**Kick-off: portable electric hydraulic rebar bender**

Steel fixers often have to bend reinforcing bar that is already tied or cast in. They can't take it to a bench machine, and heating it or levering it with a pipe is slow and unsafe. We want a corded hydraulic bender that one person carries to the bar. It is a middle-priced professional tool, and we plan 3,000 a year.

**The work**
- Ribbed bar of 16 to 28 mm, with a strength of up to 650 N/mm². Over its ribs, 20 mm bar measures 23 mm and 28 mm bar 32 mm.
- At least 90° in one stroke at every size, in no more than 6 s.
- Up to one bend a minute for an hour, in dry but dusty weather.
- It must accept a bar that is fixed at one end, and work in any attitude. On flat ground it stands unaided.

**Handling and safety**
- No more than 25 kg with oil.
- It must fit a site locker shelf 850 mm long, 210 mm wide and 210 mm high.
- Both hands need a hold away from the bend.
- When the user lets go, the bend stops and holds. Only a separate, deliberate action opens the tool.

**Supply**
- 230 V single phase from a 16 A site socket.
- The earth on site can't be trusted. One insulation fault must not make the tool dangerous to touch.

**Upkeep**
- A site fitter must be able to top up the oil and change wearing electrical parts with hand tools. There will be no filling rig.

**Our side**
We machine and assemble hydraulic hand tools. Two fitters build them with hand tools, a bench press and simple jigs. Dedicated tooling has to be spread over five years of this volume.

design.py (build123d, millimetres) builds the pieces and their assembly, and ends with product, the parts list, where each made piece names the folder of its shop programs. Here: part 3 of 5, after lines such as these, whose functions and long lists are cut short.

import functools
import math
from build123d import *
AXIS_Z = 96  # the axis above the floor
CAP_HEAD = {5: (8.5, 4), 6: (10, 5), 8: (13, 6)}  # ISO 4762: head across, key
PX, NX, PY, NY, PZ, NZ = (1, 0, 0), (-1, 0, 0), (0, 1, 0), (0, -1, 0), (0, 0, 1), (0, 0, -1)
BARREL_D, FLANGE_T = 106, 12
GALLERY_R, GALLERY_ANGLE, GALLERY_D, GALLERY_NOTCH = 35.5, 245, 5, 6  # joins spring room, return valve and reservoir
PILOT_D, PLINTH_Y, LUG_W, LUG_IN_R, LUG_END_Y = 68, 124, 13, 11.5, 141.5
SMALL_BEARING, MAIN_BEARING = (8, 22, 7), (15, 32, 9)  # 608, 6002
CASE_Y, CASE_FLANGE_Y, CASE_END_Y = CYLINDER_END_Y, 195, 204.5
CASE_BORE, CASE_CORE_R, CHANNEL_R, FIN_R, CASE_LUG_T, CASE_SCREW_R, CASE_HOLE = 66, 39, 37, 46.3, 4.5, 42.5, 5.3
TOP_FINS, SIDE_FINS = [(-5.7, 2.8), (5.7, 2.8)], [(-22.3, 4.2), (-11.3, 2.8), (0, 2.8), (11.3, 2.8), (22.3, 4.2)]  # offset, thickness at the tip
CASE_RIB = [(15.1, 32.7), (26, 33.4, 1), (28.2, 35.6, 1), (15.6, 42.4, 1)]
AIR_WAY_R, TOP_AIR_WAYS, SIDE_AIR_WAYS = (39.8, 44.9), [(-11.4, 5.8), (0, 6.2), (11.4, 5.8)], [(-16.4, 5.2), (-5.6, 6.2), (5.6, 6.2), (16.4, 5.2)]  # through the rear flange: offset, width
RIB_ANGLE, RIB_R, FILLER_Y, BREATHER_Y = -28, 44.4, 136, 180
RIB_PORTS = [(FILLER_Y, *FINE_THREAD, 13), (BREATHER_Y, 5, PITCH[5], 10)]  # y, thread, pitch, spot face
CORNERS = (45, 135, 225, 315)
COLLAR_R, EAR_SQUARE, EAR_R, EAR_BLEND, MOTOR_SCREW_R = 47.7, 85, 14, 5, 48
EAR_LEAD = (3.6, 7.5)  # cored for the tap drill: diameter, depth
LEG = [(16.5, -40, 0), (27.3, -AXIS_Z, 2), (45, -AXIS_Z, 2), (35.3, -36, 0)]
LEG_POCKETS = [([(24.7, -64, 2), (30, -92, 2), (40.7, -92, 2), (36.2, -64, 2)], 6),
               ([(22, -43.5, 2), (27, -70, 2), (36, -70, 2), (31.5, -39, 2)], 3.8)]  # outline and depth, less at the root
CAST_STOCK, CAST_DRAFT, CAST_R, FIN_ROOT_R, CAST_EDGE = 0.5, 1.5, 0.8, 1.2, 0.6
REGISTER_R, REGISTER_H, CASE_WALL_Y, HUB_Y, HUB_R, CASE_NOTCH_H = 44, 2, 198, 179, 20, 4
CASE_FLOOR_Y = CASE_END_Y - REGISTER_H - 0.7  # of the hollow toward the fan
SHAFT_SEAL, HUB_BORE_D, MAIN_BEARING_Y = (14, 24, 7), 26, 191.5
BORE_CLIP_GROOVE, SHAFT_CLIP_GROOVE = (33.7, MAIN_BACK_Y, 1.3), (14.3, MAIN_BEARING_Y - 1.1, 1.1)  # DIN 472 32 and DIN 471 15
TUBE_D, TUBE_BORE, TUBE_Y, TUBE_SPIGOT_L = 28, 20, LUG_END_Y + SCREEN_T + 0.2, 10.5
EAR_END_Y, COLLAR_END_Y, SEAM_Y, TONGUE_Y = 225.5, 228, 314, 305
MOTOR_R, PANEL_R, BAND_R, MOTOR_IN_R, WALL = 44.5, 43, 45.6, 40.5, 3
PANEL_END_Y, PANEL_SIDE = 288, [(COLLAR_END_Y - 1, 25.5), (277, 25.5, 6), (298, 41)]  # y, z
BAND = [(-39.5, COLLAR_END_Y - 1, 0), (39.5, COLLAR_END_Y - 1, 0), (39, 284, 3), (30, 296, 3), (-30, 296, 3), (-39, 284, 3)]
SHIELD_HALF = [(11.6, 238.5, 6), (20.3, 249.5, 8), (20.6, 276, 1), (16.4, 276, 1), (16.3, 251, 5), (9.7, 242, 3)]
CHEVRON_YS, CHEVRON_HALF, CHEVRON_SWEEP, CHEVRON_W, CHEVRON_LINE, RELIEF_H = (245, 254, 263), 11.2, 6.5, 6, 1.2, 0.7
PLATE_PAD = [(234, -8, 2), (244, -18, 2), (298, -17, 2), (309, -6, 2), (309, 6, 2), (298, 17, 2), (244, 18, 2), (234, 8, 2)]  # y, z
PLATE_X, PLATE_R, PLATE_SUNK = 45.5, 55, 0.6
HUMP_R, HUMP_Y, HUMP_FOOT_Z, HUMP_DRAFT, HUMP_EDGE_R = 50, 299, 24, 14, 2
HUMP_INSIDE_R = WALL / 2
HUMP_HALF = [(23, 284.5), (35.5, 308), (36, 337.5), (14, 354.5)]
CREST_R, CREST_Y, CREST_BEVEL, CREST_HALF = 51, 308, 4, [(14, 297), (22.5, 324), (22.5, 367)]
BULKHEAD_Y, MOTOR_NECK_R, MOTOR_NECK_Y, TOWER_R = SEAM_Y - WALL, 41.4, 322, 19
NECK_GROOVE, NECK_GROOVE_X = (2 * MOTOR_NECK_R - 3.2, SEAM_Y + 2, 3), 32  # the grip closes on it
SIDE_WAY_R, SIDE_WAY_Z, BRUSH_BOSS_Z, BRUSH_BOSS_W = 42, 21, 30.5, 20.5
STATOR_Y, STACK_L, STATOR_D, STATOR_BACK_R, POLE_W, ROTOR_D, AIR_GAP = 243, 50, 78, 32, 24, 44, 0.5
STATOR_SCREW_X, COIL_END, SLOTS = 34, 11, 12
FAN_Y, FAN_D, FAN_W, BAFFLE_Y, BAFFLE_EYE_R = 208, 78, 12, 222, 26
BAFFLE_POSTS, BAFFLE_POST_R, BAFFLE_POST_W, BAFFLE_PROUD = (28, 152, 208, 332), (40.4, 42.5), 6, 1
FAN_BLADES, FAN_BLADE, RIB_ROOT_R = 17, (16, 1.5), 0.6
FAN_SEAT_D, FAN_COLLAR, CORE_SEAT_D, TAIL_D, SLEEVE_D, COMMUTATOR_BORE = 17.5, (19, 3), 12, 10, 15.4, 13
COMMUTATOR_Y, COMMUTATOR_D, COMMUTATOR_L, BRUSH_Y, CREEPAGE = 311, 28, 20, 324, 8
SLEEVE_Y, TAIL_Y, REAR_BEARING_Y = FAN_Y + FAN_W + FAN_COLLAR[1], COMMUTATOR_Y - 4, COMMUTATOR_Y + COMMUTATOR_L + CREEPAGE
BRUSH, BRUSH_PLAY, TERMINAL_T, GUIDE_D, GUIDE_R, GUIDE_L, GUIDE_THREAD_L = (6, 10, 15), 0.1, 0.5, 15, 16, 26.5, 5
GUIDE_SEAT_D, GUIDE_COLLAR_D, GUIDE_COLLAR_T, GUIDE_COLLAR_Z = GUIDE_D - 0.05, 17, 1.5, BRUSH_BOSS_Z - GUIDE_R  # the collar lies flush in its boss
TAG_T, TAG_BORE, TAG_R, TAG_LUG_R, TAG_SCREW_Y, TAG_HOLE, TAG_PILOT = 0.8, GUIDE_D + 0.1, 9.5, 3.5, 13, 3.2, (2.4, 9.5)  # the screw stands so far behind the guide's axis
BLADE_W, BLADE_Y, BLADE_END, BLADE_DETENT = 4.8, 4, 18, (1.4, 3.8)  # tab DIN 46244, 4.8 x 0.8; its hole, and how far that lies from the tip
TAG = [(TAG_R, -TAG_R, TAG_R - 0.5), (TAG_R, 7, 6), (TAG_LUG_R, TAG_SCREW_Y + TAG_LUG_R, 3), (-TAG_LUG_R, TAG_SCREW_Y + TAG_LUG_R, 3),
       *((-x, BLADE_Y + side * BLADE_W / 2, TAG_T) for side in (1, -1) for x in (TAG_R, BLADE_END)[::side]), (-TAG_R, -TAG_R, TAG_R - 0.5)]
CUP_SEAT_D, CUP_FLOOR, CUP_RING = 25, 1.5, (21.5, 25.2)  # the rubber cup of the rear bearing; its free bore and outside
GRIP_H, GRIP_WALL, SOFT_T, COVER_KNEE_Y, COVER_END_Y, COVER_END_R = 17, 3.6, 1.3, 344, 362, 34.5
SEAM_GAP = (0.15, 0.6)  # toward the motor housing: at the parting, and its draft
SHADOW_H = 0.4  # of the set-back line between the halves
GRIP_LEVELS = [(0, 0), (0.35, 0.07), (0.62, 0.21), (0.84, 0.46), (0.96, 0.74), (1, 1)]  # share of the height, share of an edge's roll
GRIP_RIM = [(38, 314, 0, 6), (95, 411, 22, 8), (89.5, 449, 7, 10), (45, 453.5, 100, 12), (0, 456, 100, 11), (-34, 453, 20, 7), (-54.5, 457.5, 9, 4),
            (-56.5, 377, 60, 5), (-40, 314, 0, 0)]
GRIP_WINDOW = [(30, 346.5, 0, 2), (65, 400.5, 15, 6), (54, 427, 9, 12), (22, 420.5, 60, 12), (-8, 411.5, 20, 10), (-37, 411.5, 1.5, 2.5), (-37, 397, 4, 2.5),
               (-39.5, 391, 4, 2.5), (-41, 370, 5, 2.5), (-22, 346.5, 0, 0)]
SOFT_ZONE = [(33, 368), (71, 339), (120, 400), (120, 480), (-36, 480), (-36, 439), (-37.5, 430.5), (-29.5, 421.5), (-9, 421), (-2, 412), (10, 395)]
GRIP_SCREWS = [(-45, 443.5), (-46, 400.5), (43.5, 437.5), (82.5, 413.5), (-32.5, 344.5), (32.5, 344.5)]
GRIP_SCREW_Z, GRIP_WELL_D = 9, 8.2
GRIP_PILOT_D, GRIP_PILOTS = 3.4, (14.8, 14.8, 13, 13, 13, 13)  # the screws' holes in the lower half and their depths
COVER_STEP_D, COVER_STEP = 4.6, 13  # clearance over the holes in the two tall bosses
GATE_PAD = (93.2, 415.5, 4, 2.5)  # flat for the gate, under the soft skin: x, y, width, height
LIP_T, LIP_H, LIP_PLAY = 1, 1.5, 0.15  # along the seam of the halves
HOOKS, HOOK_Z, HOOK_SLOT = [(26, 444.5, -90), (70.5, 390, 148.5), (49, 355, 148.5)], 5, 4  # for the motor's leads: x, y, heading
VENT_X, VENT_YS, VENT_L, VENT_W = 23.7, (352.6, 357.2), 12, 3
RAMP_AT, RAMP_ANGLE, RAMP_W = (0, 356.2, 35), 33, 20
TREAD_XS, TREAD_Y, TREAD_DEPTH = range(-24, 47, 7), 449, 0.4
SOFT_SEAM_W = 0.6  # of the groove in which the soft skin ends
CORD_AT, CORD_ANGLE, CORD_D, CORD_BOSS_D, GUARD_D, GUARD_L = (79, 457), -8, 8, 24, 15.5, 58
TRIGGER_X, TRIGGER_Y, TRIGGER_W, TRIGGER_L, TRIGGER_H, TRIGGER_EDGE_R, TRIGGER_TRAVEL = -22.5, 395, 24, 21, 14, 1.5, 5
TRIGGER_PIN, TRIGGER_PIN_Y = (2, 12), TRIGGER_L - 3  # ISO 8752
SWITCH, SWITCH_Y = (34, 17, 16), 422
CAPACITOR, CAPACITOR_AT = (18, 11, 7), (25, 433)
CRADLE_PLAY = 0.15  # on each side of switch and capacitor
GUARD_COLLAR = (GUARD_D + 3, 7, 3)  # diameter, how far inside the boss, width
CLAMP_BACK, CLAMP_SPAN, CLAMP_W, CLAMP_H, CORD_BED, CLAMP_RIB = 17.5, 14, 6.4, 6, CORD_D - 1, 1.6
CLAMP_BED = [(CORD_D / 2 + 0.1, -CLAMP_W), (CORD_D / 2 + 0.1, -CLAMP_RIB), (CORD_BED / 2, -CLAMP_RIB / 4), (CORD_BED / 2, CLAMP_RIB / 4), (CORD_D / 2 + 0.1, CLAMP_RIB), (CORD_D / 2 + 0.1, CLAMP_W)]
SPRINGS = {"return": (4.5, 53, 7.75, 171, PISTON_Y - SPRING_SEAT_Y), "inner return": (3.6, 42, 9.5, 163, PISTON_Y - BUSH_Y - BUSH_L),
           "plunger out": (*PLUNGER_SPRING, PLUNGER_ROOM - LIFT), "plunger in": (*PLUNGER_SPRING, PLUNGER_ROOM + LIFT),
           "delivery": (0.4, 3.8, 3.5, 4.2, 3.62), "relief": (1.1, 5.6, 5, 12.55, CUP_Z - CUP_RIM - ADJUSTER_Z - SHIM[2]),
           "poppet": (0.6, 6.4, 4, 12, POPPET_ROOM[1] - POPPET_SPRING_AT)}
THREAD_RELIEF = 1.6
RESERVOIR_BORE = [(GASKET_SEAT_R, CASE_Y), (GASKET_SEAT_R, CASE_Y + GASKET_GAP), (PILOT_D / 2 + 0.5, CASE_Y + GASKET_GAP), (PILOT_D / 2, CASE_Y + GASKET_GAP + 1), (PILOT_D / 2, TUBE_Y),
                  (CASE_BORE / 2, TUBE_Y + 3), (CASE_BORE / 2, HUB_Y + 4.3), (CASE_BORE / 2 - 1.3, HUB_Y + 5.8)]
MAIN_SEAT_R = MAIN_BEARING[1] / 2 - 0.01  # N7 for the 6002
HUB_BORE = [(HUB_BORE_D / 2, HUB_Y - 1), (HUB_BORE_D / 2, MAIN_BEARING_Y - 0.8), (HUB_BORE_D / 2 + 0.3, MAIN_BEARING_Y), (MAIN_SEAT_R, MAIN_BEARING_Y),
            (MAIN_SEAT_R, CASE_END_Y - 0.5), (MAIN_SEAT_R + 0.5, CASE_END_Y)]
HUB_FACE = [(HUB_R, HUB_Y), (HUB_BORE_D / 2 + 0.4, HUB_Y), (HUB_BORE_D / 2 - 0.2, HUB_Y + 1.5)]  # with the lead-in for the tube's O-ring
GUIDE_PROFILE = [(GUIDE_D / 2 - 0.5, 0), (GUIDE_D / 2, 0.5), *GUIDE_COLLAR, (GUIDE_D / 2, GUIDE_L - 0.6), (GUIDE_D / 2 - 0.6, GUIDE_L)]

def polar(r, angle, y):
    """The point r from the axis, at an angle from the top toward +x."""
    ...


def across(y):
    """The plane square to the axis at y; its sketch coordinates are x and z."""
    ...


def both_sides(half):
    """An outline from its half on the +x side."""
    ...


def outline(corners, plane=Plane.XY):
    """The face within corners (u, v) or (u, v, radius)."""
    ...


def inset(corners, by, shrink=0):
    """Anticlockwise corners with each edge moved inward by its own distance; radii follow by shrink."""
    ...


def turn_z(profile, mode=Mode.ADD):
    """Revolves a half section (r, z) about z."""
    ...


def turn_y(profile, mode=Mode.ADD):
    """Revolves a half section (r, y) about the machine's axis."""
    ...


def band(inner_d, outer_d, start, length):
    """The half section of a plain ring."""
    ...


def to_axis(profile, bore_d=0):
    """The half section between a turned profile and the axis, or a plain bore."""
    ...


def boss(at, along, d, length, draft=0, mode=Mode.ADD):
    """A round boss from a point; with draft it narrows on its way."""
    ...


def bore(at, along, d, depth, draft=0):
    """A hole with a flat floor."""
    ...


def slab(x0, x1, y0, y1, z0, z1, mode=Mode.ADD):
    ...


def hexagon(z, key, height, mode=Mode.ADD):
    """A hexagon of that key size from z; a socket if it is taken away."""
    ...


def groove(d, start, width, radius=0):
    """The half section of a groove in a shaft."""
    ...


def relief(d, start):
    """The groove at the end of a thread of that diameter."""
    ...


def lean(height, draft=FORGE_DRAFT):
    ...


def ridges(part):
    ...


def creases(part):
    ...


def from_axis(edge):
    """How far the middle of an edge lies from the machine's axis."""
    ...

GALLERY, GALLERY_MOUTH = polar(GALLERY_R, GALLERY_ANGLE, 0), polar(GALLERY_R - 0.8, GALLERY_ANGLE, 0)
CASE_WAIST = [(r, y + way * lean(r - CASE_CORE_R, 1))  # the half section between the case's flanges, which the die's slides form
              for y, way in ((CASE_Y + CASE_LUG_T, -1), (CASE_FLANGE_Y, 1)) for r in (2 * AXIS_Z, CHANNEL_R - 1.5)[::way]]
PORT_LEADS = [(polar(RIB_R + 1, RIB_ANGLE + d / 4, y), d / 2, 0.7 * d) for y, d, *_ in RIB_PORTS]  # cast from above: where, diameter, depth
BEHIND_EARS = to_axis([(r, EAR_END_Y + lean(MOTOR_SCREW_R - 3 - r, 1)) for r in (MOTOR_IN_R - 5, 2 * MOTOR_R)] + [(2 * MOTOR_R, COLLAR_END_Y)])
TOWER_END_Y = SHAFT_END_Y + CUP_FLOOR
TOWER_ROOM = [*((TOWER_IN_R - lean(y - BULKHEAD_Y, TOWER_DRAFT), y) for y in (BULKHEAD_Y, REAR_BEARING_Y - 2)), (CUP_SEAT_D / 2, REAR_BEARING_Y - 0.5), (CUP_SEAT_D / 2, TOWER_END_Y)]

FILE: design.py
def slot_outline(opening):
    """The armature's slots between teeth of even width."""
    slope, half_tooth = math.tan(math.pi / SLOTS), 1.6
    with BuildSketch() as slots:
        with PolarLocations(0, SLOTS):
            add(outline(both_sides([(r * slope - half_tooth, r, 0.8) for r in (12, ROTOR_D / 2 - 2)])))
        if opening:
            with PolarLocations(ROTOR_D / 2 - 1, SLOTS):
                Rectangle(3, opening)
    return slots.sketch


def make_armature_core():
    with BuildPart() as core:
        turn_z(band(SLEEVE_D, ROTOR_D, 0, STACK_L))
        extrude(slot_outline(2), STACK_L, mode=Mode.SUBTRACT)
    return core.part


def make_armature_winding():
    """The copper in the slots with its two heads; the rear one runs on to the commutator's hooks."""
    inner, outer, hooks = SLEEVE_D / 2 + 0.3, ROTOR_D / 2 - 1, COMMUTATOR_Y - STATOR_Y
    with BuildPart() as winding:
        extrude(slot_outline(0), STACK_L)
        turn_z([(inner, 0), (outer, 0), (outer, -COIL_END - 1, 7), (inner, -COIL_END - 1)])
        turn_z([(inner, STACK_L), (outer, STACK_L), (outer, STACK_L + COIL_END, 6), (COMMUTATOR_D / 2, hooks - 3), (COMMUTATOR_D / 2, hooks), (inner, hooks)])
    return winding.part


def make_commutator():
    with BuildPart() as commutator:
        turn_z(band(COMMUTATOR_BORE, COMMUTATOR_D, 0, COMMUTATOR_L))
        with BuildSketch():
            with PolarLocations(COMMUTATOR_D / 2, 2 * SLOTS):
                Rectangle(1.6, 0.5)
        extrude(amount=COMMUTATOR_L, mode=Mode.SUBTRACT)
    return commutator.part


def make_bearing_cup():
    """Lets the rear bearing line up with the two in the pump; its floor touches the outer ring only."""
    bore_r, outer_r, depth = CUP_RING[0] / 2, CUP_RING[1] / 2, SMALL_BEARING[2]
    with BuildPart() as cup:
        turn_z([(bore_r, 0), (outer_r, 0), (outer_r, depth + CUP_FLOOR, 1), (bore_r - 2, depth + CUP_FLOOR), (bore_r - 2, depth), (bore_r, depth)])
    return cup.part


def make_fan():
    r = FAN_SEAT_D / 2
    with BuildPart() as fan:
        turn_z([(r + 0.06, 0), (FAN_D / 2, 0), (FAN_D / 2, 2), (r + 3.2, 2, 1.5), (r + 3, FAN_W), (r + 0.06, FAN_W), (r, FAN_W / 2 + 2), (r, FAN_W / 2 - 2)])
        with BuildSketch(Plane.XY.offset(2)):
            with PolarLocations((FAN_D - FAN_BLADE[0]) / 2 - 0.8, FAN_BLADES):
                Rectangle(*FAN_BLADE)
        extrude(amount=FAN_W - 2, taper=1)
        fillet(creases(fan.part), RIB_ROOT_R)
    return fan.part

def make_baffle():
    """Leads the air from the motor into the fan's eye. Its four posts trap it between the housing's step and the pump case."""
    r, eye, (inner, outer), tip = MOTOR_IN_R + 0.02, BAFFLE_EYE_R, BAFFLE_POST_R, CASE_FLOOR_Y + 0.2 - BAFFLE_Y
    with BuildPart() as post:
        turn_z([(inner + 0.3, tip), (outer - 0.3, tip), (outer, 0), (outer, BAFFLE_PROUD), (inner - 1.2, BAFFLE_PROUD), (inner - 1.2, 0), (inner, -4)])
        extrude(outline(both_sides([(BAFFLE_POST_W / 2 - 0.5, tip - 1), (BAFFLE_POST_W / 2, BAFFLE_PROUD + 1)]), Plane.XZ), MOTOR_R, mode=Mode.INTERSECT)
    with BuildPart() as baffle:
        turn_z(band(2 * r - 2, 2 * SIDE_WAY_R - 0.3, 0, 3))  # ears that shut the housing's side ways
        slab(-MOTOR_R, MOTOR_R, 0.2 - SIDE_WAY_Z, SIDE_WAY_Z - 0.2, 0, 3, Mode.INTERSECT)
        turn_z([(eye - 0.1, 6), (eye, 2, 1), (eye + 4, 0, 2), (r, 0), (r, 3), (r - 0.2, 7), (r - 1.9, 7), (r - 2, 2, 0.6), (eye + 4.5, 2, 1), (eye + 2, 3.3, 0.6), (eye + 1.9, 6)])
        add([post.part.rotate(Axis.Z, angle) for angle in BAFFLE_POSTS])
    return baffle.part


def sector(inner_r, outer_r, half_angle):
    """Part of a ring, about +y."""
    x, y = 3 * outer_r * math.sin(math.radians(half_angle)), 3 * outer_r * math.cos(math.radians(half_angle))
    with BuildSketch() as part:
        Circle(outer_r)
        Circle(inner_r, mode=Mode.SUBTRACT)
        add(outline([(0, 0), (x, y), (0, 3 * outer_r), (-x, y)]), mode=Mode.INTERSECT)
    return part.sketch


def make_stator_core():
    """Two poles with shoes."""
    gap_r = ROTOR_D / 2 + AIR_GAP
    shoe = sector(gap_r, gap_r + 2.5, 58)
    with BuildPart() as core:
        with BuildSketch():
            Circle(STATOR_D / 2)
            Circle(STATOR_BACK_R, mode=Mode.SUBTRACT)
            Rectangle(POLE_W, 2 * STATOR_BACK_R + 2)
            Circle(gap_r, mode=Mode.SUBTRACT)
            add([shoe, shoe.rotate(Axis.Z, 180)])
            with GridLocations(2 * STATOR_SCREW_X, 0, 2, 1):
                Circle(4.5)
                Circle(2.25, mode=Mode.SUBTRACT)
        extrude(amount=STACK_L)
    return core.part


def make_field_coil():
    with BuildPart() as coil:
        extrude(Plane.XY.offset(-COIL_END) * sector(ROTOR_D / 2 + AIR_GAP + 2.5, STATOR_BACK_R, 68), STACK_L + 2 * COIL_END)
        with BuildSketch(Plane.XZ):
            with Locations((0, STACK_L / 2)):
                RectangleRounded(2 * STATOR_BACK_R - 2, STACK_L + 2 * COIL_END - 0.2, 12)
                RectangleRounded(POLE_W, STACK_L + 4, 2, mode=Mode.SUBTRACT)
        extrude(amount=STATOR_D, dir=PY, mode=Mode.INTERSECT)
    return coil.part


def make_brush_guide():
    """Brass, knurled where it is pressed in, with M15 x 1 for the cap. Its collar keeps it 2 off the commutator."""
    with BuildPart() as guide:
        turn_z(to_axis(GUIDE_PROFILE))
        turn_z(groove(*relief(GUIDE_D, GUIDE_L - GUIDE_THREAD_L - THREAD_RELIEF)), Mode.SUBTRACT)
        with BuildSketch():
            Rectangle(BRUSH[0] + BRUSH_PLAY, BRUSH[1] + BRUSH_PLAY)
        extrude(amount=GUIDE_L, mode=Mode.SUBTRACT)
    return guide.part


def make_brush_tag():
    """Soldered on the guide's collar at the bench. Its screw holds the guide down and square to the bars, and its blade takes the lead's crimped receptacle."""
    detent_d, from_tip = BLADE_DETENT
    with BuildPart() as tag:
        extrude(outline(TAG), TAG_T)
        bore((0, 0, 0), PZ, TAG_BORE, TAG_T)
        bore((0, TAG_SCREW_Y, 0), PZ, TAG_HOLE, TAG_T)
        bore((from_tip - BLADE_END, BLADE_Y, 0), PZ, detent_d, TAG_T)
    return tag.part


def make_brush():
    """z counts from the motor's axis."""
    with BuildPart() as brush:
        slab(-BRUSH[0] / 2, BRUSH[0] / 2, -BRUSH[1] / 2, BRUSH[1] / 2, 5, COMMUTATOR_D / 2 + BRUSH[2])
        bore((0, -BRUSH[1], 0), PY, COMMUTATOR_D, 2 * BRUSH[1])
    return brush.part


def make_brush_shunt():
    """The spring, copper shunt and terminal disc that come with a brush; the cap presses the disc on the guide."""
    length = GUIDE_R + GUIDE_L - COMMUTATOR_D / 2 - BRUSH[2]
    with BuildPart() as shunt:
        boss((0, 0, length), PZ, GUIDE_D - 1.5, TERMINAL_T)
        boss((0, 0, 0), PZ, 1.4, length)
        turn_z(band(BRUSH[0] - 1.4, BRUSH[0] - 0.5, 0, length))
    return shunt.part


def make_brush_cap():
    r, rim = GUIDE_D / 2, -GUIDE_THREAD_L
    with BuildPart() as cap:
        turn_z([(0, 0), (r, 0), (r, rim), (r + 2, rim), (r + 1.85, 2.8, 0.8), (0, 2.8)])
        slab(-6, 6, -0.7, 0.7, 1.6, 3, Mode.SUBTRACT)
    return cap.part


# ---- Pump case ----

def collar_outline(y, less=0):
    """The round flange with four ears that pump case and motor housing share."""
    with BuildSketch(across(y)) as flange:
        Circle(COLLAR_R - less)
        RectangleRounded(EAR_SQUARE - 2 * less, EAR_SQUARE - 2 * less, EAR_R - less)
        fillet([v for v in flange.vertices() if abs(math.hypot(v.X, v.Y) - COLLAR_R + less) < 0.01 and abs(v.Y) > 1], EAR_BLEND + less)
    return flange.sketch


def case_section():
    """The reservoir's wall with its upright and level fins and four flat ribs; beside each rib lies the channel of a screw."""
    with BuildSketch() as section:
        Rectangle(2 * CHANNEL_R, 2 * CHANNEL_R, rotation=45)
        Rectangle(2 * FIN_R, 2 * SIDE_FINS[-1][0])
        Circle(CASE_CORE_R, mode=Mode.INTERSECT)
        for group, turns in ((TOP_FINS, (0, 180)), (SIDE_FINS, (90, 270))):
            for at, t in group:
                tip, root = math.sqrt(FIN_R ** 2 - at ** 2), math.sqrt((CASE_CORE_R - 5) ** 2 - at ** 2)
                fin = outline([(at - t / 2 - 0.5, root), (at + t / 2 + 0.5, root), (at + t / 2, tip, 0.45 * t), (at - t / 2, tip, 0.45 * t)])
                add([fin.rotate(Axis.Z, turn) for turn in turns])
        add([outline([(sx * x, sz * z, *r) for x, z, *r in CASE_RIB]) for sx in (-1, 1) for sz in (-1, 1)])
        fillet([v for v in section.vertices() if math.hypot(v.X, v.Y) < CASE_CORE_R + 0.1], FIN_ROOT_R)
    return section.face()


def air_ways():
    """The fan blows through the rear flange and along the fins."""
    with BuildPart() as ways:
        with BuildSketch(across(CASE_END_Y + CAST_STOCK)) as windows:
            for group, turn in ((TOP_AIR_WAYS, 0), (SIDE_AIR_WAYS, 90)):
                add([outline(band(2 * at - width, 2 * at + width, -COLLAR_R, 2 * COLLAR_R)) for at, width in group], rotation=turn)
            Circle(AIR_WAY_R[1], mode=Mode.INTERSECT)
            Circle(AIR_WAY_R[0], mode=Mode.SUBTRACT)
            fillet(windows.vertices(), FIN_ROOT_R)
        extrude(amount=CASE_END_Y + 2 * CAST_STOCK - CASE_FLANGE_Y, taper=CAST_DRAFT)
    return ways.part


def case_casting():
    """Die casting: the finned reservoir, which is also the motor's front shield, with the two rear legs."""
    front, back = CASE_Y - CAST_STOCK, CASE_END_Y + CAST_STOCK
    with BuildPart() as casting:
        start = CASE_FLANGE_Y - 0.1
        extrude(collar_outline(back), back - start, taper=-CAST_DRAFT)
        for side in (-1, 1):
            extrude(outline([(side * x, z, r) for x, z, r in LEG], across(start)), back - start, dir=PY, taper=CAST_DRAFT)
        fillet(creases(casting.part), FIN_ROOT_R)
        boss((0, CASE_Y + CASE_LUG_T + 0.1, 0), NY, 2 * (COLLAR_R + CAST_STOCK), CASE_Y + CASE_LUG_T + 0.1 - front, CAST_DRAFT)
        turn_y(CASE_WAIST, Mode.SUBTRACT)
        extrude(across(CASE_Y) * case_section(), CASE_FLANGE_Y + 1 - CASE_Y, dir=PY)
        fillet(creases(casting.part), CAST_EDGE)
        chamfer([e for e in ridges(casting.part) if HUB_Y < e.center().Y < CASE_WALL_Y], CAST_EDGE)
        for y, d, *_ in RIB_PORTS:
            boss(polar(RIB_R + CAST_STOCK, RIB_ANGLE, y), polar(-1, RIB_ANGLE, 0), d + 3.8, RIB_R - CHANNEL_R + 1)
        # cored out: reservoir and hub, the hollow toward the fan, the backs of the legs, and leads for ports and screws
        mouth, hub, seat = PILOT_D / 2 - CAST_STOCK, HUB_BORE_D / 2 - CAST_STOCK, MAIN_SEAT_R - CAST_STOCK
        turn_y(to_axis([(mouth + 0.2, front), (mouth - 0.3, TUBE_Y - 1), (mouth - 0.8, TUBE_Y + 2), (mouth - 1.8, CASE_WALL_Y, 2), (HUB_R + 0.5, CASE_WALL_Y, 2),
                        (HUB_R - 3, HUB_Y - CAST_STOCK), (hub - 0.3, HUB_Y - CAST_STOCK), (hub + 0.2, MAIN_BEARING_Y + CAST_STOCK), (seat - 0.2, MAIN_BEARING_Y + CAST_STOCK, 0.8),
                        (seat + 0.2, back)]), Mode.SUBTRACT)
        turn_y([(HUB_R, back), (HUB_R + 0.3, CASE_FLOOR_Y, 1), (REGISTER_R - CAST_STOCK - 0.2, CASE_FLOOR_Y, CAST_R), (REGISTER_R - CAST_STOCK + 0.1, back)], Mode.SUBTRACT)
        for corners, depth in LEG_POCKETS:
            with BuildPart(mode=Mode.SUBTRACT) as pockets:
                extrude(outline(corners, across(back)), depth, taper=4)
                fillet(pockets.edges().group_by(Axis.Y)[0], CAST_R)
                mirror(about=Plane.YZ)
        with BuildPart(mode=Mode.SUBTRACT):
            add(air_ways())
            for start, d, depth in PORT_LEADS:
                boss(start, NZ, d, depth, 4)
            for angle in CORNERS:
                boss(polar(MOTOR_SCREW_R, angle, back), NY, *EAR_LEAD, 3.5)
    return casting.part


def make_pump_case():
    rib_way = polar(1, RIB_ANGLE, 0)
    with BuildPart() as case:
        add(case_casting())
        # turned from the front and from the back
        turn_y([(0, CASE_Y - 1), (BARREL_D / 2, CASE_Y - 1), (BARREL_D / 2, CASE_Y + CASE_LUG_T + 1), (COLLAR_R, CASE_Y + CASE_LUG_T + 1), (COLLAR_R, CASE_Y), *RESERVOIR_BORE,
                *HUB_FACE, (0, HUB_FACE[-1][1])], Mode.SUBTRACT)
        turn_y([(0, HUB_BORE[0][1]), *HUB_BORE, (REGISTER_R - 2, CASE_END_Y), (REGISTER_R - 2, CASE_END_Y - REGISTER_H), (REGISTER_R, CASE_END_Y - REGISTER_H), (REGISTER_R, CASE_END_Y),
                (2 * AXIS_Z, CASE_END_Y), (2 * AXIS_Z, CASE_END_Y + 1), (0, CASE_END_Y + 1)], Mode.SUBTRACT)
        turn_y(band(0, *BORE_CLIP_GROOVE), Mode.SUBTRACT)
        with BuildPart(mode=Mode.SUBTRACT):
            boss(GALLERY_MOUTH + (0, CASE_Y, 0), PY, GALLERY_NOTCH, CASE_NOTCH_H)
            for angle in CORNERS:
                boss(polar(CASE_SCREW_R, angle, CASE_Y), PY, CASE_HOLE, CASE_LUG_T + 1)
                boss(polar(MOTOR_SCREW_R, angle, CASE_FLANGE_Y), PY, 5, CASE_END_Y - CASE_FLANGE_Y)
            for y, d, _, seat in RIB_PORTS:
                boss(polar(RIB_R, RIB_ANGLE, y), rib_way, seat, 3)
                boss(polar(RIB_R, RIB_ANGLE, y), -rib_way, d, RIB_R - CASE_BORE / 2 + 2)
    return case.part


# ---- Motor housing and grip ----

def tail_profile(less):
    return [(MOTOR_R - less, COLLAR_END_Y), (MOTOR_R - less, COVER_KNEE_Y - less / 4, 12), (COVER_END_R - 0.6 * less, COVER_END_Y - less)]


def hump(top_r, less=0):
    """The hump over a brush, so far under its skin; its edges are blended on both sides of the wall."""
    edge_r = {0: HUMP_EDGE_R, WALL: HUMP_INSIDE_R}.get(less)
    with BuildPart() as body:
        extrude(outline(inset(both_sides(HUMP_HALF), less), Plane.XY.offset(HUMP_FOOT_Z - less)), HUMP_R - HUMP_FOOT_Z + 2, taper=HUMP_DRAFT)
        turn_y(to_axis([(top_r - less - 30, HUMP_Y + less - 11), (top_r - less, HUMP_Y + less + 2.5), (top_r - less, COVER_END_Y)]), Mode.INTERSECT)
        if edge_r:
            fillet([e for e in ridges(body.part) if e.center().Z > HUMP_FOOT_Z - less + 1 and from_axis(e) < top_r - less - 1], edge_r + 1)
            fillet([e for e in ridges(body.part) if from_axis(e) > top_r - less - 0.1], edge_r)
    return body.part


@functools.cache
def tail(less=0):
    """The round tail of the motor with the humps over the brushes, so far under its skin; housing and grip share it."""
    with BuildPart() as humps:
        if not less:  # bevelled crest
            add(hump(CREST_R))
            extrude(outline(both_sides(CREST_HALF), Plane.XY.offset(HUMP_R - 7)), 9, taper=50, mode=Mode.INTERSECT)
            turn_y(to_axis([(HUMP_R - 0.2, CREST_Y), (CREST_R + 0.2, CREST_Y + CREST_BEVEL), (CREST_R + 0.2, COVER_END_Y)]), Mode.INTERSECT)
        add(hump(HUMP_R, less))
        mirror(about=Plane.XY)
    with BuildPart() as ramp:  # room for the knuckles, and the draft of the end
        slope = Plane(RAMP_AT, x_dir=PX, z_dir=Vector(PY).rotate(Axis.X, RAMP_ANGLE)).offset(-less)
        loft([outline(both_sides([(RAMP_W / 2 + 0.4 * less + rise, -7), (RAMP_W / 2 + 0.4 * less + rise, 16)]), slope.offset(rise)) for rise in (0, 7)])
        end = COVER_END_Y - less
        extrude(outline([(end, 0), (end + 1, 0), (end + 1, HUMP_R), (end - lean(HUMP_R, 1), HUMP_R)], Plane.YZ), MOTOR_R, both=True)
    with BuildPart() as body:
        turn_y(to_axis(tail_profile(less)))
        add(humps.part)
        add(ramp.part, mode=Mode.SUBTRACT)
        add(ramp.part.mirror(Plane.XY), mode=Mode.SUBTRACT)
    return body.part


def behind_seam(gap=0, draft=0):
    """All that lies behind the stepped seam between housing and grip; with draft, the gap opens upward from the axis."""
    plan = both_sides([(14, TONGUE_Y, 2), (19, SEAM_Y, 2), (130, SEAM_Y), (130, 500)])
    with BuildPart() as room:
        extrude(outline(plan, Plane((0, gap - lean(80, draft), -80))), 160, dir=(0, lean(1, draft), 1))
    return room.part


def neck_grooves():
    with BuildPart() as grooves:
        turn_y(band(NECK_GROOVE[0], 4 * MOTOR_R, *NECK_GROOVE[1:]))
        slab(NECK_GROOVE_X, 2 * MOTOR_R, SEAM_Y, MOTOR_NECK_Y, -27, 27, Mode.INTERSECT)
        mirror(about=Plane.YZ)
    return grooves.part


def boss_recesses():
    """The hollows in the bulkhead under the bosses of the brushes."""
    x = BRUSH_BOSS_W / 2 - 2.4
    with BuildPart() as recesses:
        extrude(outline(both_sides([(x, TOWER_R + 0.5), (x, BRUSH_BOSS_Z - 2.6)]), across(BULKHEAD_Y)), 6, dir=PY, taper=2)
        bore((0, BRUSH_Y, 0), PZ, BRUSH_BOSS_W, MOTOR_R)
        mirror(about=Plane.XY)
    return recesses.part


def housing_skin():
    """The motor housing as it shows, solid."""
    with BuildPart() as border:  # raised band round the panel
        extrude(outline(BAND, Plane.XY.offset(15)), MOTOR_R, taper=1)
        turn_y([(MOTOR_IN_R, COLLAR_END_Y), (BAND_R, COLLAR_END_Y), (BAND_R, BAND[3][1] - 3), (MOTOR_IN_R, BAND[3][1] + 3)], Mode.INTERSECT)
    with BuildPart() as panel:  # sunk panel with bevelled sides
        extrude(outline([*PANEL_SIDE, (PANEL_SIDE[-1][0], AXIS_Z), (PANEL_SIDE[0][0], AXIS_Z)], Plane.YZ), HUMP_R, both=True)
        turn_y([(PANEL_R, COLLAR_END_Y), (HUMP_R, COLLAR_END_Y), (HUMP_R, PANEL_END_Y + 7), (PANEL_R, PANEL_END_Y, 2)], Mode.INTERSECT)
    with BuildPart() as ribs:  # shield and outlined chevrons on the panel
        wing = [(CHEVRON_HALF, CHEVRON_SWEEP), (CHEVRON_HALF, CHEVRON_SWEEP + CHEVRON_W)]
        chevron = [(0, 0), *wing, (0, CHEVRON_W), *both_sides(wing)[2:]]
        with BuildSketch(Plane.XY.offset(30)):
            add(outline(both_sides(SHIELD_HALF)))
            with Locations([(0, y) for y in CHEVRON_YS]):
                add(outline(chevron))
                add(outline(inset(chevron, CHEVRON_LINE)), mode=Mode.SUBTRACT)
        extrude(amount=20)
        turn_y(band(2 * PANEL_R - 2, 2 * (PANEL_R + RELIEF_H), COLLAR_END_Y, 70), Mode.INTERSECT)
        chamfer([e for e in ribs.edges() if from_axis(e) > PANEL_R], 0.4)
    with BuildPart() as pad:  # curved, framed pad for the rating plate
        centre = (PLATE_X - PLATE_R, COLLAR_END_Y, 0)
        loft([outline(inset(PLATE_PAD, by), Plane.YZ.offset(x)) for x, by in ((PLATE_X - 7, -1.8), (PLATE_X + 1, 2.2))])
        boss(centre, PY, 2 * PLATE_R, SEAM_Y - COLLAR_END_Y, mode=Mode.INTERSECT)
        with BuildPart(mode=Mode.SUBTRACT):
            loft([outline(inset(PLATE_PAD, by), Plane.YZ.offset(x)) for x, by in ((PLATE_X - 3, 5.4), (PLATE_X + 0.2, 3.2))])
            bore(centre, PY, 2 * (PLATE_R - PLATE_SUNK), SEAM_Y - COLLAR_END_Y)
    with BuildPart() as ring:  # the collar runs on between the screws
        turn_y(to_axis([(COLLAR_R - 0.1, EAR_END_Y - 1), (COLLAR_R - 0.2, COLLAR_END_Y, 0.8), (MOTOR_IN_R, COLLAR_END_Y + 0.3)]))
        corner = polar(MOTOR_SCREW_R, 45, 0).X - 5.2
        for angle in CORNERS:
            notch = outline([(corner, corner, 5.2), (60, corner - 1), (corner - 1, 60)], across(EAR_END_Y - 1))
            extrude(notch.rotate(Axis.Y, angle - 45), 5, dir=PY, mode=Mode.SUBTRACT)
    with BuildPart() as skin:
        add(tail())
        add(behind_seam(), mode=Mode.SUBTRACT)
        add([border.part, border.part.mirror(Plane.XY), pad.part, pad.part.mirror(Plane.YZ)])
        add([panel.part, panel.part.mirror(Plane.XY)], mode=Mode.SUBTRACT)
        add([ribs.part, ribs.part.mirror(Plane.XY), ring.part])
        with BuildPart():
            extrude(collar_outline(CASE_END_Y), COLLAR_END_Y - CASE_END_Y, dir=PY)
            turn_y(BEHIND_EARS, Mode.SUBTRACT)
    return skin.part


def make_motor_housing():
    """Holds stator, brushes and rear bearing. All but its skin is"""
    fan_room_y, stator_end = BAFFLE_Y + BAFFLE_PROUD, STATOR_Y + STACK_L
    with BuildPart() as neck:  # two arcs beside the brush caps
        turn_y([(MOTOR_NECK_R - 3.8, SEAM_Y), (MOTOR_NECK_R, SEAM_Y), (MOTOR_NECK_R - 0.1, MOTOR_NECK_Y), (MOTOR_NECK_R - 3.6, MOTOR_NECK_Y)])
        extrude(outline(both_sides([(BRUSH_BOSS_W / 2 + 1, SEAM_Y), (BRUSH_BOSS_W / 2 + 2, MOTOR_NECK_Y)])), MOTOR_R, both=True, mode=Mode.SUBTRACT)
        add(neck_grooves(), mode=Mode.SUBTRACT)
    with BuildPart() as tower:  # bridge of the rear bearing with the brushes' bosses, open on both sides
        extrude(outline(both_sides([(BRUSH_BOSS_W / 2 + 0.2, SEAM_Y), (BRUSH_BOSS_W / 2 - 0.2, BRUSH_Y + BRUSH_BOSS_W / 2, 9.5)])), BRUSH_BOSS_Z, both=True)
        extrude(outline(both_sides([(TAG_LUG_R, BRUSH_Y), (TAG_LUG_R - 0.3, BRUSH_Y + TAG_SCREW_Y + TAG_LUG_R, 3)])), BRUSH_BOSS_Z, both=True)
        turn_y(to_axis([(TOWER_R + 0.5, SEAM_Y), (TOWER_R, REAR_BEARING_Y + 1), (CUP_SEAT_D / 2 + 2.5, REAR_BEARING_Y + 2), (CUP_SEAT_D / 2 + 2.3, TOWER_END_Y + WALL, 1.5)]))
        with BuildPart(mode=Mode.SUBTRACT):
            extrude(outline([(SEAM_Y + 3, -6, 2), (TOWER_END_Y, -7), (TOWER_END_Y, 7), (SEAM_Y + 3, 6, 2)], Plane.YZ), MOTOR_R, both=True)
            bore((0, SEAM_Y, 0), PY, 30.4, TOWER_END_Y - SEAM_Y, 1)
    with BuildPart() as pocket:  # hollow of a hump
        loft([outline(both_sides([(31.5 + by, 28), (26.5 + by, 48)]), across(y)) for y, by in ((HUMP_Y, -5), (HUMP_HALF[1][1] + 1, 0), (SEAM_Y + 1, 0.2))], ruled=True)
        turn_y([(MOTOR_R - 1.2, HUMP_Y + 4.5), (HUMP_R - WALL - 0.2, HUMP_Y + 4.5), (HUMP_R - WALL, SEAM_Y + 1), (MOTOR_R - 1.4, SEAM_Y + 1)], Mode.INTERSECT)
    with BuildPart() as stator_rib:  # centres the stator, and ends in its seat
        loft([outline(both_sides([(w, STATOR_D / 2 - 3), (w + 0.4, SIDE_WAY_R)]), across(y)) for y, w in ((STATOR_Y - 6, 0.5), (BULKHEAD_Y + 1, 1.25))])
        seat = STATOR_D / 2
        turn_y(to_axis([(SIDE_WAY_R, STATOR_Y - 6), (seat + 0.4, STATOR_Y), (seat, stator_end - 8), (seat, stator_end), (seat - 1.5, stator_end), (seat - 1.8, BULKHEAD_Y + 1)]), Mode.SUBTRACT)
    with BuildPart() as ear:  # boss of a screw, with a lip in the register of the pump case
        extrude(outline(both_sides([(4.5, REGISTER_R - 2, 1), (4.5, MOTOR_SCREW_R + 4.5, 1)]), across(CASE_END_Y)), fan_room_y - CASE_END_Y, dir=PY, taper=-1)
        with BuildPart():
            turn_y(band(2 * REGISTER_R - 3.6, 2 * REGISTER_R - 0.06, CASE_END_Y, 0.2 - REGISTER_H))
            slab(-3.5, 3.5, CASE_FLANGE_Y, CASE_END_Y, 0, MOTOR_R, Mode.INTERSECT)
    with BuildPart() as housing:
        add(housing_skin())
        turn_y(band(0, 2 * MOTOR_R - 1, TONGUE_Y - 1, SEAM_Y - TONGUE_Y + 1))
        add([pocket.part, pocket.part.mirror(Plane.XY)], mode=Mode.SUBTRACT)
        add([neck.part, tower.part])
        add(boss_recesses(), mode=Mode.SUBTRACT)
        with BuildPart(mode=Mode.SUBTRACT):  # side ways for the air, the motor's bore and the fan's room
            extrude(outline([(BAFFLE_Y, -SIDE_WAY_Z), (BULKHEAD_Y, 1 - SIDE_WAY_Z), (BULKHEAD_Y, SIDE_WAY_Z - 1), (BAFFLE_Y, SIDE_WAY_Z)], Plane.YZ), MOTOR_R, both=True)
            boss((0, BAFFLE_Y, 0), PY, 2 * SIDE_WAY_R, BULKHEAD_Y - BAFFLE_Y, 0.55, Mode.INTERSECT)
            turn_y(to_axis([(MOTOR_IN_R, BAFFLE_Y), (MOTOR_IN_R, BAFFLE_Y + 3), (MOTOR_IN_R - 0.8, BULKHEAD_Y), *TOWER_ROOM]))
            loft([collar_outline(CASE_END_Y, WALL - 0.2), collar_outline(fan_room_y, WALL + 0.1)], ruled=True)
        add([*(stator_rib.part.rotate(Axis.Y, angle) for angle in (0, 50, 130, 180, 230, 310)), *(ear.part.rotate(Axis.Y, angle) for angle in CORNERS)])
        for side in (-1, 1):  # bosses of the stator's screws
            boss((side * STATOR_SCREW_X, stator_end, 0), PY, 9, BULKHEAD_Y - stator_end, -1)
            extrude(outline([(stator_end, -1.2), (BULKHEAD_Y, -1.5), (BULKHEAD_Y, 1.5), (stator_end, 1.2)], Plane.YZ.offset(side * SIDE_WAY_R)), -5 * side)
        with BuildPart(mode=Mode.SUBTRACT):
            with BuildSketch(across(BULKHEAD_Y)):  # windows for air and leads
                Circle(MOTOR_NECK_R - 4.7)
                Circle(TOWER_R + 2, mode=Mode.SUBTRACT)
                Rectangle(BRUSH_BOSS_W + 1, 2 * MOTOR_R, mode=Mode.SUBTRACT)
                Rectangle(2 * MOTOR_R, 11, mode=Mode.SUBTRACT)
            extrude(amount=WALL, dir=PY)
            for angle in CORNERS:
                boss(polar(MOTOR_SCREW_R, angle, CASE_END_Y), PY, 5.8, EAR_END_Y + 0.5 - CASE_END_Y, 0.6)
            for side in (-1, 1):
                boss((side * STATOR_SCREW_X, stator_end, 0), PY, 3.5, SEAM_Y - stator_end, 0.5)
                boss((0, BRUSH_Y, side * BRUSH_BOSS_Z), (0, 0, -side), GUIDE_COLLAR_D + 0.3, GUIDE_COLLAR_T, 1)
                boss((0, BRUSH_Y + TAG_SCREW_Y, side * BRUSH_BOSS_Z), (0, 0, -side), *TAG_PILOT, 0.5)
            boss((0, BRUSH_Y, -MOTOR_R), PZ, GUIDE_SEAT_D, 2 * MOTOR_R)
    return housing.part


CORD_WAY = Vector(0, 1, 0).rotate(Axis.Z, CORD_ANGLE)
CORD_SIDE = Vector(1, 0, 0).rotate(Axis.Z, CORD_ANGLE)


def on_cord(back, aside=0, z=0):
    """A point so far in from the mouth of the cord boss."""
    return Vector(*CORD_AT, z) - CORD_WAY * back + CORD_SIDE * aside


@functools.cache
def grip_loop(less=0):
    """The upper half of the D, so far under its skin. Inner bodies reach a little below the parting."""
    def levels(corners, way, over):
        faces = []
        for rise, roll in GRIP_LEVELS:
            z = rise * (GRIP_H - less) + (over if rise == 1 else -over - less / 10 if rise == 0 else 0)
            faces.append(outline(inset(corners, [way * (less + roll * c[3]) for c in corners], way * (less + 3 * roll)), Plane.XY.offset(z)))
        return faces
    with BuildPart() as loop:
        loft(levels(GRIP_RIM, 1, 0))
        loft(levels(GRIP_WINDOW, -1, 0.05), mode=Mode.SUBTRACT)
        if less < GRIP_WALL:
            with BuildPart():
                r = CORD_BOSS_D / 2 - less
                section = outline([(0, less), (r, less, 3 - less), (r + 1.5, 16), (0, 16)], Plane(on_cord(0), x_dir=-CORD_SIDE, z_dir=PZ))
                revolve(section, Axis(on_cord(0), CORD_WAY))
                split(bisect_by=Plane.XY.offset(-less / 10))
        if less == SOFT_T:
            x, y, width, height = GATE_PAD
            slab(x - 1.5, x, y - width / 2, y + width / 2, -less / 10, height)
    return loop.part


def soft_zone():
    with BuildPart() as zone:
        loft([outline(inset(SOFT_ZONE, -lean(z, 1)), Plane.XY.offset(z)) for z in (-5, 2 * GRIP_H)], ruled=True)
    return zone.part


def grip_parting(wall):
    """The room of the grip at the parting, behind the motor's neck, if its wall were so thick."""
    with BuildSketch() as room:
        add(outline(inset(GRIP_RIM, wall, wall)))
        add(outline(inset(GRIP_WINDOW, -wall, -wall)), mode=Mode.SUBTRACT)
        add(outline(both_sides(tail_profile(wall + WALL - GRIP_WALL))))
        Rectangle(4 * MOTOR_R, 2 * MOTOR_NECK_Y + 20, mode=Mode.SUBTRACT)
    return room.sketch

def grip_mouths():
    """The openings for trigger and cord guard, which lie in the parting."""
    with BuildPart() as mouths:
        w, h = TRIGGER_W / 2 + 0.3, TRIGGER_H / 2 + 0.3
        extrude(outline([(TRIGGER_X + x, z) for x, z in both_sides([(w + 0.2, -2 * LIP_H), (w, h)])], across(SWITCH_Y - 1)), SWITCH_Y - TRIGGER_Y - 11)
        boss(on_cord(-1), -CORD_WAY, GUARD_D, 15)
        boss(on_cord(GUARD_COLLAR[1]), -CORD_WAY, *GUARD_COLLAR[::2])
    return mouths.part


def grip_shadow():
    """The line between the halves, set back in the upper one."""
    with BuildPart() as shadow:
        slab(-AXIS_Z, 2 * AXIS_Z, TONGUE_Y, CORD_AT[1] + GUARD_L, -LIP_H, SHADOW_H)
        add(grip_loop(TREAD_DEPTH), mode=Mode.SUBTRACT)
        turn_y(to_axis(tail_profile(TREAD_DEPTH)), Mode.SUBTRACT)
    return shadow.part


def grip_vents():
    with BuildPart() as vents:
        with BuildSketch(Plane.XY.offset(MOTOR_R)):
            with Locations([(side * VENT_X, y) for side in (-1, 1) for y in VENT_YS]):
                SlotOverall(VENT_L + 0.4, VENT_W + 0.4)
        extrude(amount=12 - MOTOR_R, taper=0.8)
    return vents.part


def grip_wells():
    """The rooms of the screws' heads."""
    with BuildPart() as wells:
        for x, y in GRIP_SCREWS:
            boss((x, y, GRIP_SCREW_Z), PZ, GRIP_WELL_D, 30, -1)
    return wells.part


def grip_rib(x, y, length, width, z, turn=0):
    """A rib from z up into the roof of the grip."""
    loft([outline(both_sides([(length / 2 + by, -width / 2 - by), (length / 2 + by, width / 2 + by)]), Plane((x, y, level)).rotated((0, 0, turn)))
          for level, by in ((z, 0), (GRIP_H, lean(GRIP_H - z, 0.8)))], ruled=True)


def grip_bosses(d):
    """The bosses of the six screws, each up into the wall over it."""
    for screws, under in ((GRIP_SCREWS[:4], grip_loop(GRIP_WALL / 2)), (GRIP_SCREWS[4:], tail(1))):
        with BuildPart() as bosses:
            for x, y in screws:
                boss((x, y, 0), PZ, d, MOTOR_R, -1)
            add(under, mode=Mode.INTERSECT)
        add(bosses.part)


@functools.cache
def grip_shell():
    """What both halves of the grip have in common, drawn as the upper one."""
    with BuildPart() as cradles:  # of switch and capacitor
        (length, width, height), x, y = SWITCH, TRIGGER_X - 12 + SWITCH[0] / 2, SWITCH_Y + SWITCH[1] / 2
        for side in (-1, 1):
            grip_rib(x + side * (length / 2 - 4), y + 1.2, 1.6, width + 2.4, 5)
        grip_rib(x, y, length + 5, 1.6, 5.5)
        slab(x - length / 2 - CRADLE_PLAY, x + length / 2 + CRADLE_PLAY, SWITCH_Y - 1, y + width / 2, 0, height / 2, Mode.SUBTRACT)
        grip_rib(x + length / 2 - 4, SWITCH_Y - 1.3 - 2 * CRADLE_PLAY, 1.6, 2.5, 5)  # the trigger pushes the switch onto the rear ribs
        (length, width, height), (x, y) = CAPACITOR, CAPACITOR_AT
        grip_rib(x, y, length + 4, 1.6, 2)
        grip_rib(x, y, 1.6, width + 4, 2)
        slab(x - length / 2 - CRADLE_PLAY, x + length / 2 + CRADLE_PLAY, y - width / 2 - CRADLE_PLAY, y + width / 2 + CRADLE_PLAY, 0, height / 2, Mode.SUBTRACT)
        add(grip_loop(GRIP_WALL / 2), mode=Mode.INTERSECT)
    with BuildPart() as shell:
        add(grip_loop())
        add(soft_zone(), mode=Mode.SUBTRACT)
        add(grip_loop(SOFT_T))
        add(tail())
        add(tail(WALL), mode=Mode.SUBTRACT)
        add(grip_loop(GRIP_WALL), mode=Mode.SUBTRACT)
        add(behind_seam(*SEAM_GAP), mode=Mode.INTERSECT)
        with BuildPart():  # ribs in the grooves of the motor housing
            d, y, width = NECK_GROOVE
            extrude(outline([(y + 0.05, 0), (y + width - 0.05, 0), (y + width - 0.35, 30), (y + 0.35, 30)], Plane.YZ.offset(NECK_GROOVE_X + 0.2)), MOTOR_R)
            turn_y(band(d, 2 * MOTOR_R - 2, y, width), Mode.INTERSECT)
            mirror(about=Plane.YZ)
        add(cradles.part)
        split(bisect_by=Plane.XY)
        add(grip_vents(), mode=Mode.SUBTRACT)
    return shell.part


def make_upper_grip():
    with BuildPart() as grip:
        add(grip_shell())
        extrude(grip_parting(GRIP_WALL - LIP_T - 2 * LIP_PLAY), LIP_H + LIP_PLAY, mode=Mode.SUBTRACT)
        grip_bosses(GRIP_WELL_D + 3)
        add([grip_mouths(), grip_wells()], mode=Mode.SUBTRACT)
        add(grip_shadow(), mode=Mode.SUBTRACT)
        with BuildPart(mode=Mode.SUBTRACT):
            for x, y in GRIP_SCREWS:
                boss((x, y, 0), PZ, 4.4, GRIP_SCREW_Z, 0.6)
    return grip.part


def make_lower_grip():
    with BuildPart() as fittings:  # saddle and bosses of the cord clamp, and the hooks for the motor's leads
        grip_rib(*tuple(on_cord(CLAMP_BACK))[:2], CLAMP_SPAN, CLAMP_RIB, 0, CORD_ANGLE)
        for side in (-1, 1):
            boss(on_cord(CLAMP_BACK, side * CLAMP_SPAN / 2), PZ, CLAMP_W - 0.4, GRIP_H, -0.8)
        bore(on_cord(CLAMP_BACK - 5), -CORD_WAY, CORD_BED, 10)
        for x, y, heading in HOOKS:
            grip_rib(x, y, HOOK_SLOT + 4, 2, HOOK_Z - HOOK_SLOT, heading)
            slot = outline(both_sides([(HOOK_SLOT / 2 + 0.05, 0), (HOOK_SLOT / 2 - 0.05, HOOK_Z + HOOK_SLOT / 2, HOOK_SLOT / 2 - 0.2)]), Plane.XZ)
            extrude(Pos(x, y) * Rot(0, 0, heading) * slot, 2, both=True, mode=Mode.SUBTRACT)
        add(grip_loop(GRIP_WALL / 2), mode=Mode.INTERSECT)
    with BuildPart() as grip:
        add(grip_shell())
        with BuildSketch():  # lip in the rebate of the upper half
            add(grip_parting(GRIP_WALL - LIP_T - LIP_PLAY))
            add(grip_parting(GRIP_WALL - LIP_PLAY), mode=Mode.SUBTRACT)
            with Locations(GRIP_SCREWS):
                Circle(GRIP_WELL_D, mode=Mode.SUBTRACT)
        extrude(amount=-LIP_H)
        add(grip_mouths(), mode=Mode.SUBTRACT)
        grip_bosses(7.8)
        add(fittings.part)
        with BuildPart(mode=Mode.SUBTRACT):
            for (x, y), depth in zip(GRIP_SCREWS, GRIP_PILOTS):
                boss((x, y, COVER_STEP if y < COVER_END_Y else 0), PZ, GRIP_PILOT_D, depth, 0.5)
            for x, y in GRIP_SCREWS[4:]:
                boss((x, y, 0), PZ, COVER_STEP_D, COVER_STEP, 0.5)
            for side in (-1, 1):
                boss(on_cord(CLAMP_BACK, side * CLAMP_SPAN / 2), PZ, 2.4, 10, 0.5)
        mirror(about=Plane.XY, mode=Mode.REPLACE)
    return grip.part


@functools.cache
def soft_skin():
    with BuildPart() as tread:  # grooves along the skin's ends and under the palm
        with BuildSketch(Plane.XY.offset(1.5)):
            add(outline(inset(SOFT_ZONE, -2 * SOFT_SEAM_W)))
            add(outline(inset(SOFT_ZONE, SOFT_SEAM_W)), mode=Mode.SUBTRACT)
            with Locations([(x, TREAD_Y + 6) for x in TREAD_XS]):
                Rectangle(2, 12)
            for y in (TREAD_Y - 2, TREAD_Y - 5):
                add(outline([(TREAD_XS[0] - 2, y), (TREAD_XS[-1] + 3, y - 0.5), (TREAD_XS[-1] + 4, y + 0.5), (TREAD_XS[0] - 3, y + 1)]))
        extrude(amount=GRIP_H)
        add(grip_loop(TREAD_DEPTH), mode=Mode.SUBTRACT)
    with BuildPart() as skin:
        add(grip_loop())
        add(soft_zone(), mode=Mode.INTERSECT)
        add(grip_loop(SOFT_T), mode=Mode.SUBTRACT)
        add(tread.part, mode=Mode.SUBTRACT)
        add(grip_mouths(), mode=Mode.SUBTRACT)
    return skin.part


def make_upper_soft_grip():
    with BuildPart() as soft:
        add(soft_skin())
        add([grip_wells(), grip_shadow()], mode=Mode.SUBTRACT)
    return soft.part


def make_lower_soft_grip():
    with BuildPart() as soft:
        mirror(soft_skin(), about=Plane.XY)
    return soft.part


def make_cord_guard():
    r, inner, (collar_d, back, width) = GUARD_D / 2, CORD_D / 2 + 0.1, GUARD_COLLAR
    with BuildPart() as guard:
        turn_z([(inner + 0.6, -back - width), (collar_d / 2, -back - width), (collar_d / 2, -back), (r, -back), (r, 4), (r - 0.4, 4.4), (r - 1.4, GUARD_L, 1), (inner, GUARD_L)])
    return guard.part


def make_cord_clamp():
    """Screwed down on its bosses, its rib and the grip's saddle squeeze the cord by an eighth."""
    with BuildPart() as clamp:
        with BuildSketch():
            SlotCenterToCenter(CLAMP_SPAN, CLAMP_W)
        extrude(amount=CLAMP_H - 1, taper=1)
        with BuildSketch():
            Rectangle(CORD_D, 5)
        extrude(amount=CLAMP_H + 0.5, taper=1)
        turn_y(to_axis(CLAMP_BED), Mode.SUBTRACT)
        with GridLocations(CLAMP_SPAN, 0, 2, 1):
            Hole(1.6)
    return clamp.part


def make_trigger():
    """Hollow cap on the switch's plunger; y counts from its front."""
    w, h = TRIGGER_W / 2, TRIGGER_H / 2
    with BuildPart() as trigger:
        extrude(outline(both_sides([(w, -h, 3), (w, h, 3)]), across(TRIGGER_L)), TRIGGER_L, taper=0.5)
        finger = outline([(-w - 1, -3), (w + 1, -3), (w + 1, 4), (2, 6, 18), (-w + 2, 0.3, 4), (-w - 1, 1)])
        extrude(finger, h + 1, both=True, mode=Mode.SUBTRACT)
        fillet([e for e in ridges(trigger.part) if e.center().Y < TRIGGER_L / 2], TRIGGER_EDGE_R)
        with BuildPart(mode=Mode.SUBTRACT) as hollows:  # beside the plunger's socket
            with BuildSketch(across(TRIGGER_L)) as mouth:
                Rectangle(TRIGGER_W - 4, TRIGGER_H - 4)
                Circle(5.5, mode=Mode.SUBTRACT)
                fillet(mouth.vertices(), 1)
            extrude(amount=TRIGGER_L, taper=0.6)
            extrude(Pos(0, 2.2) * finger, h, both=True, mode=Mode.SUBTRACT)
            fillet([e for e in ridges(hollows.part) if e.center().Y < TRIGGER_L / 2], RIB_ROOT_R)
        bore((0, 8, 0), PY, 6.05, TRIGGER_L, -0.5)
        bore((0, TRIGGER_PIN_Y, -h), PZ, TRIGGER_PIN[0], TRIGGER_H)
    return trigger.part


def make_switch():
    """Body of the two-pole push switch."""
    with BuildPart() as switch:
        slab(-12, SWITCH[0] - 12, 0, SWITCH[1], -SWITCH[2] / 2, SWITCH[2] / 2)
        bore((0, 0, 0), PY, 6.1, 6)
        bore((0, 6, 0), PY, 8.1, 3 + TRIGGER_TRAVEL)
    return switch.part


def make_switch_plunger():
    with BuildPart() as plunger:
        turn_y([(0, TRIGGER_Y + 8 - SWITCH_Y), (3, TRIGGER_Y + 8 - SWITCH_Y), (3, 6), (4, 6), (4, 9), (0, 9)])
        bore((0, TRIGGER_Y + TRIGGER_PIN_Y - SWITCH_Y, -4), PZ, TRIGGER_PIN[0], 8)
    return plunger.part


# ---- Springs and standard parts ----

def make_ring(inner_d, outer_d, length):
    """Washers, bearing rings, sleeves, and coil springs at their fitted length."""
    with BuildPart() as ring:
        turn_z(band(inner_d, outer_d, 0, length))
    return ring.part


def make_spring(name):
    wire, outer, _, _, fitted = SPRINGS[name]
    return make_ring(outer - 2 * wire, outer, fitted)


def make_cap_screw(d, length):
    head, key = CAP_HEAD[d]
    with BuildPart() as screw:
        turn_z([(0, -length), (d / 2 - 0.6, -length), (d / 2, 0.6 - length), (d / 2, 0), (head / 2, 0), (head / 2, 0.9 * d), (head / 2 - 0.09 * d, d), (0, d)])
        hexagon(0.45 * d, key, d, Mode.SUBTRACT)
        bore((0, 0, d), NZ, 1.25 * key, 0.15 * key, 45)
    return screw.part


def make_button_screw(d, length):
    with BuildPart() as screw:
        turn_z([(0, -length), (d / 2 - 0.6, -length), (d / 2, 0.6 - length), (d / 2, 0), (0.95 * d, 0), (0.95 * d, 0.1 * d), (0.7 * d, 0.55 * d, 0.4 * d), (0, 0.55 * d)])
        hexagon(0.15 * d, 0.6 * d, d, Mode.SUBTRACT)
    return screw.part
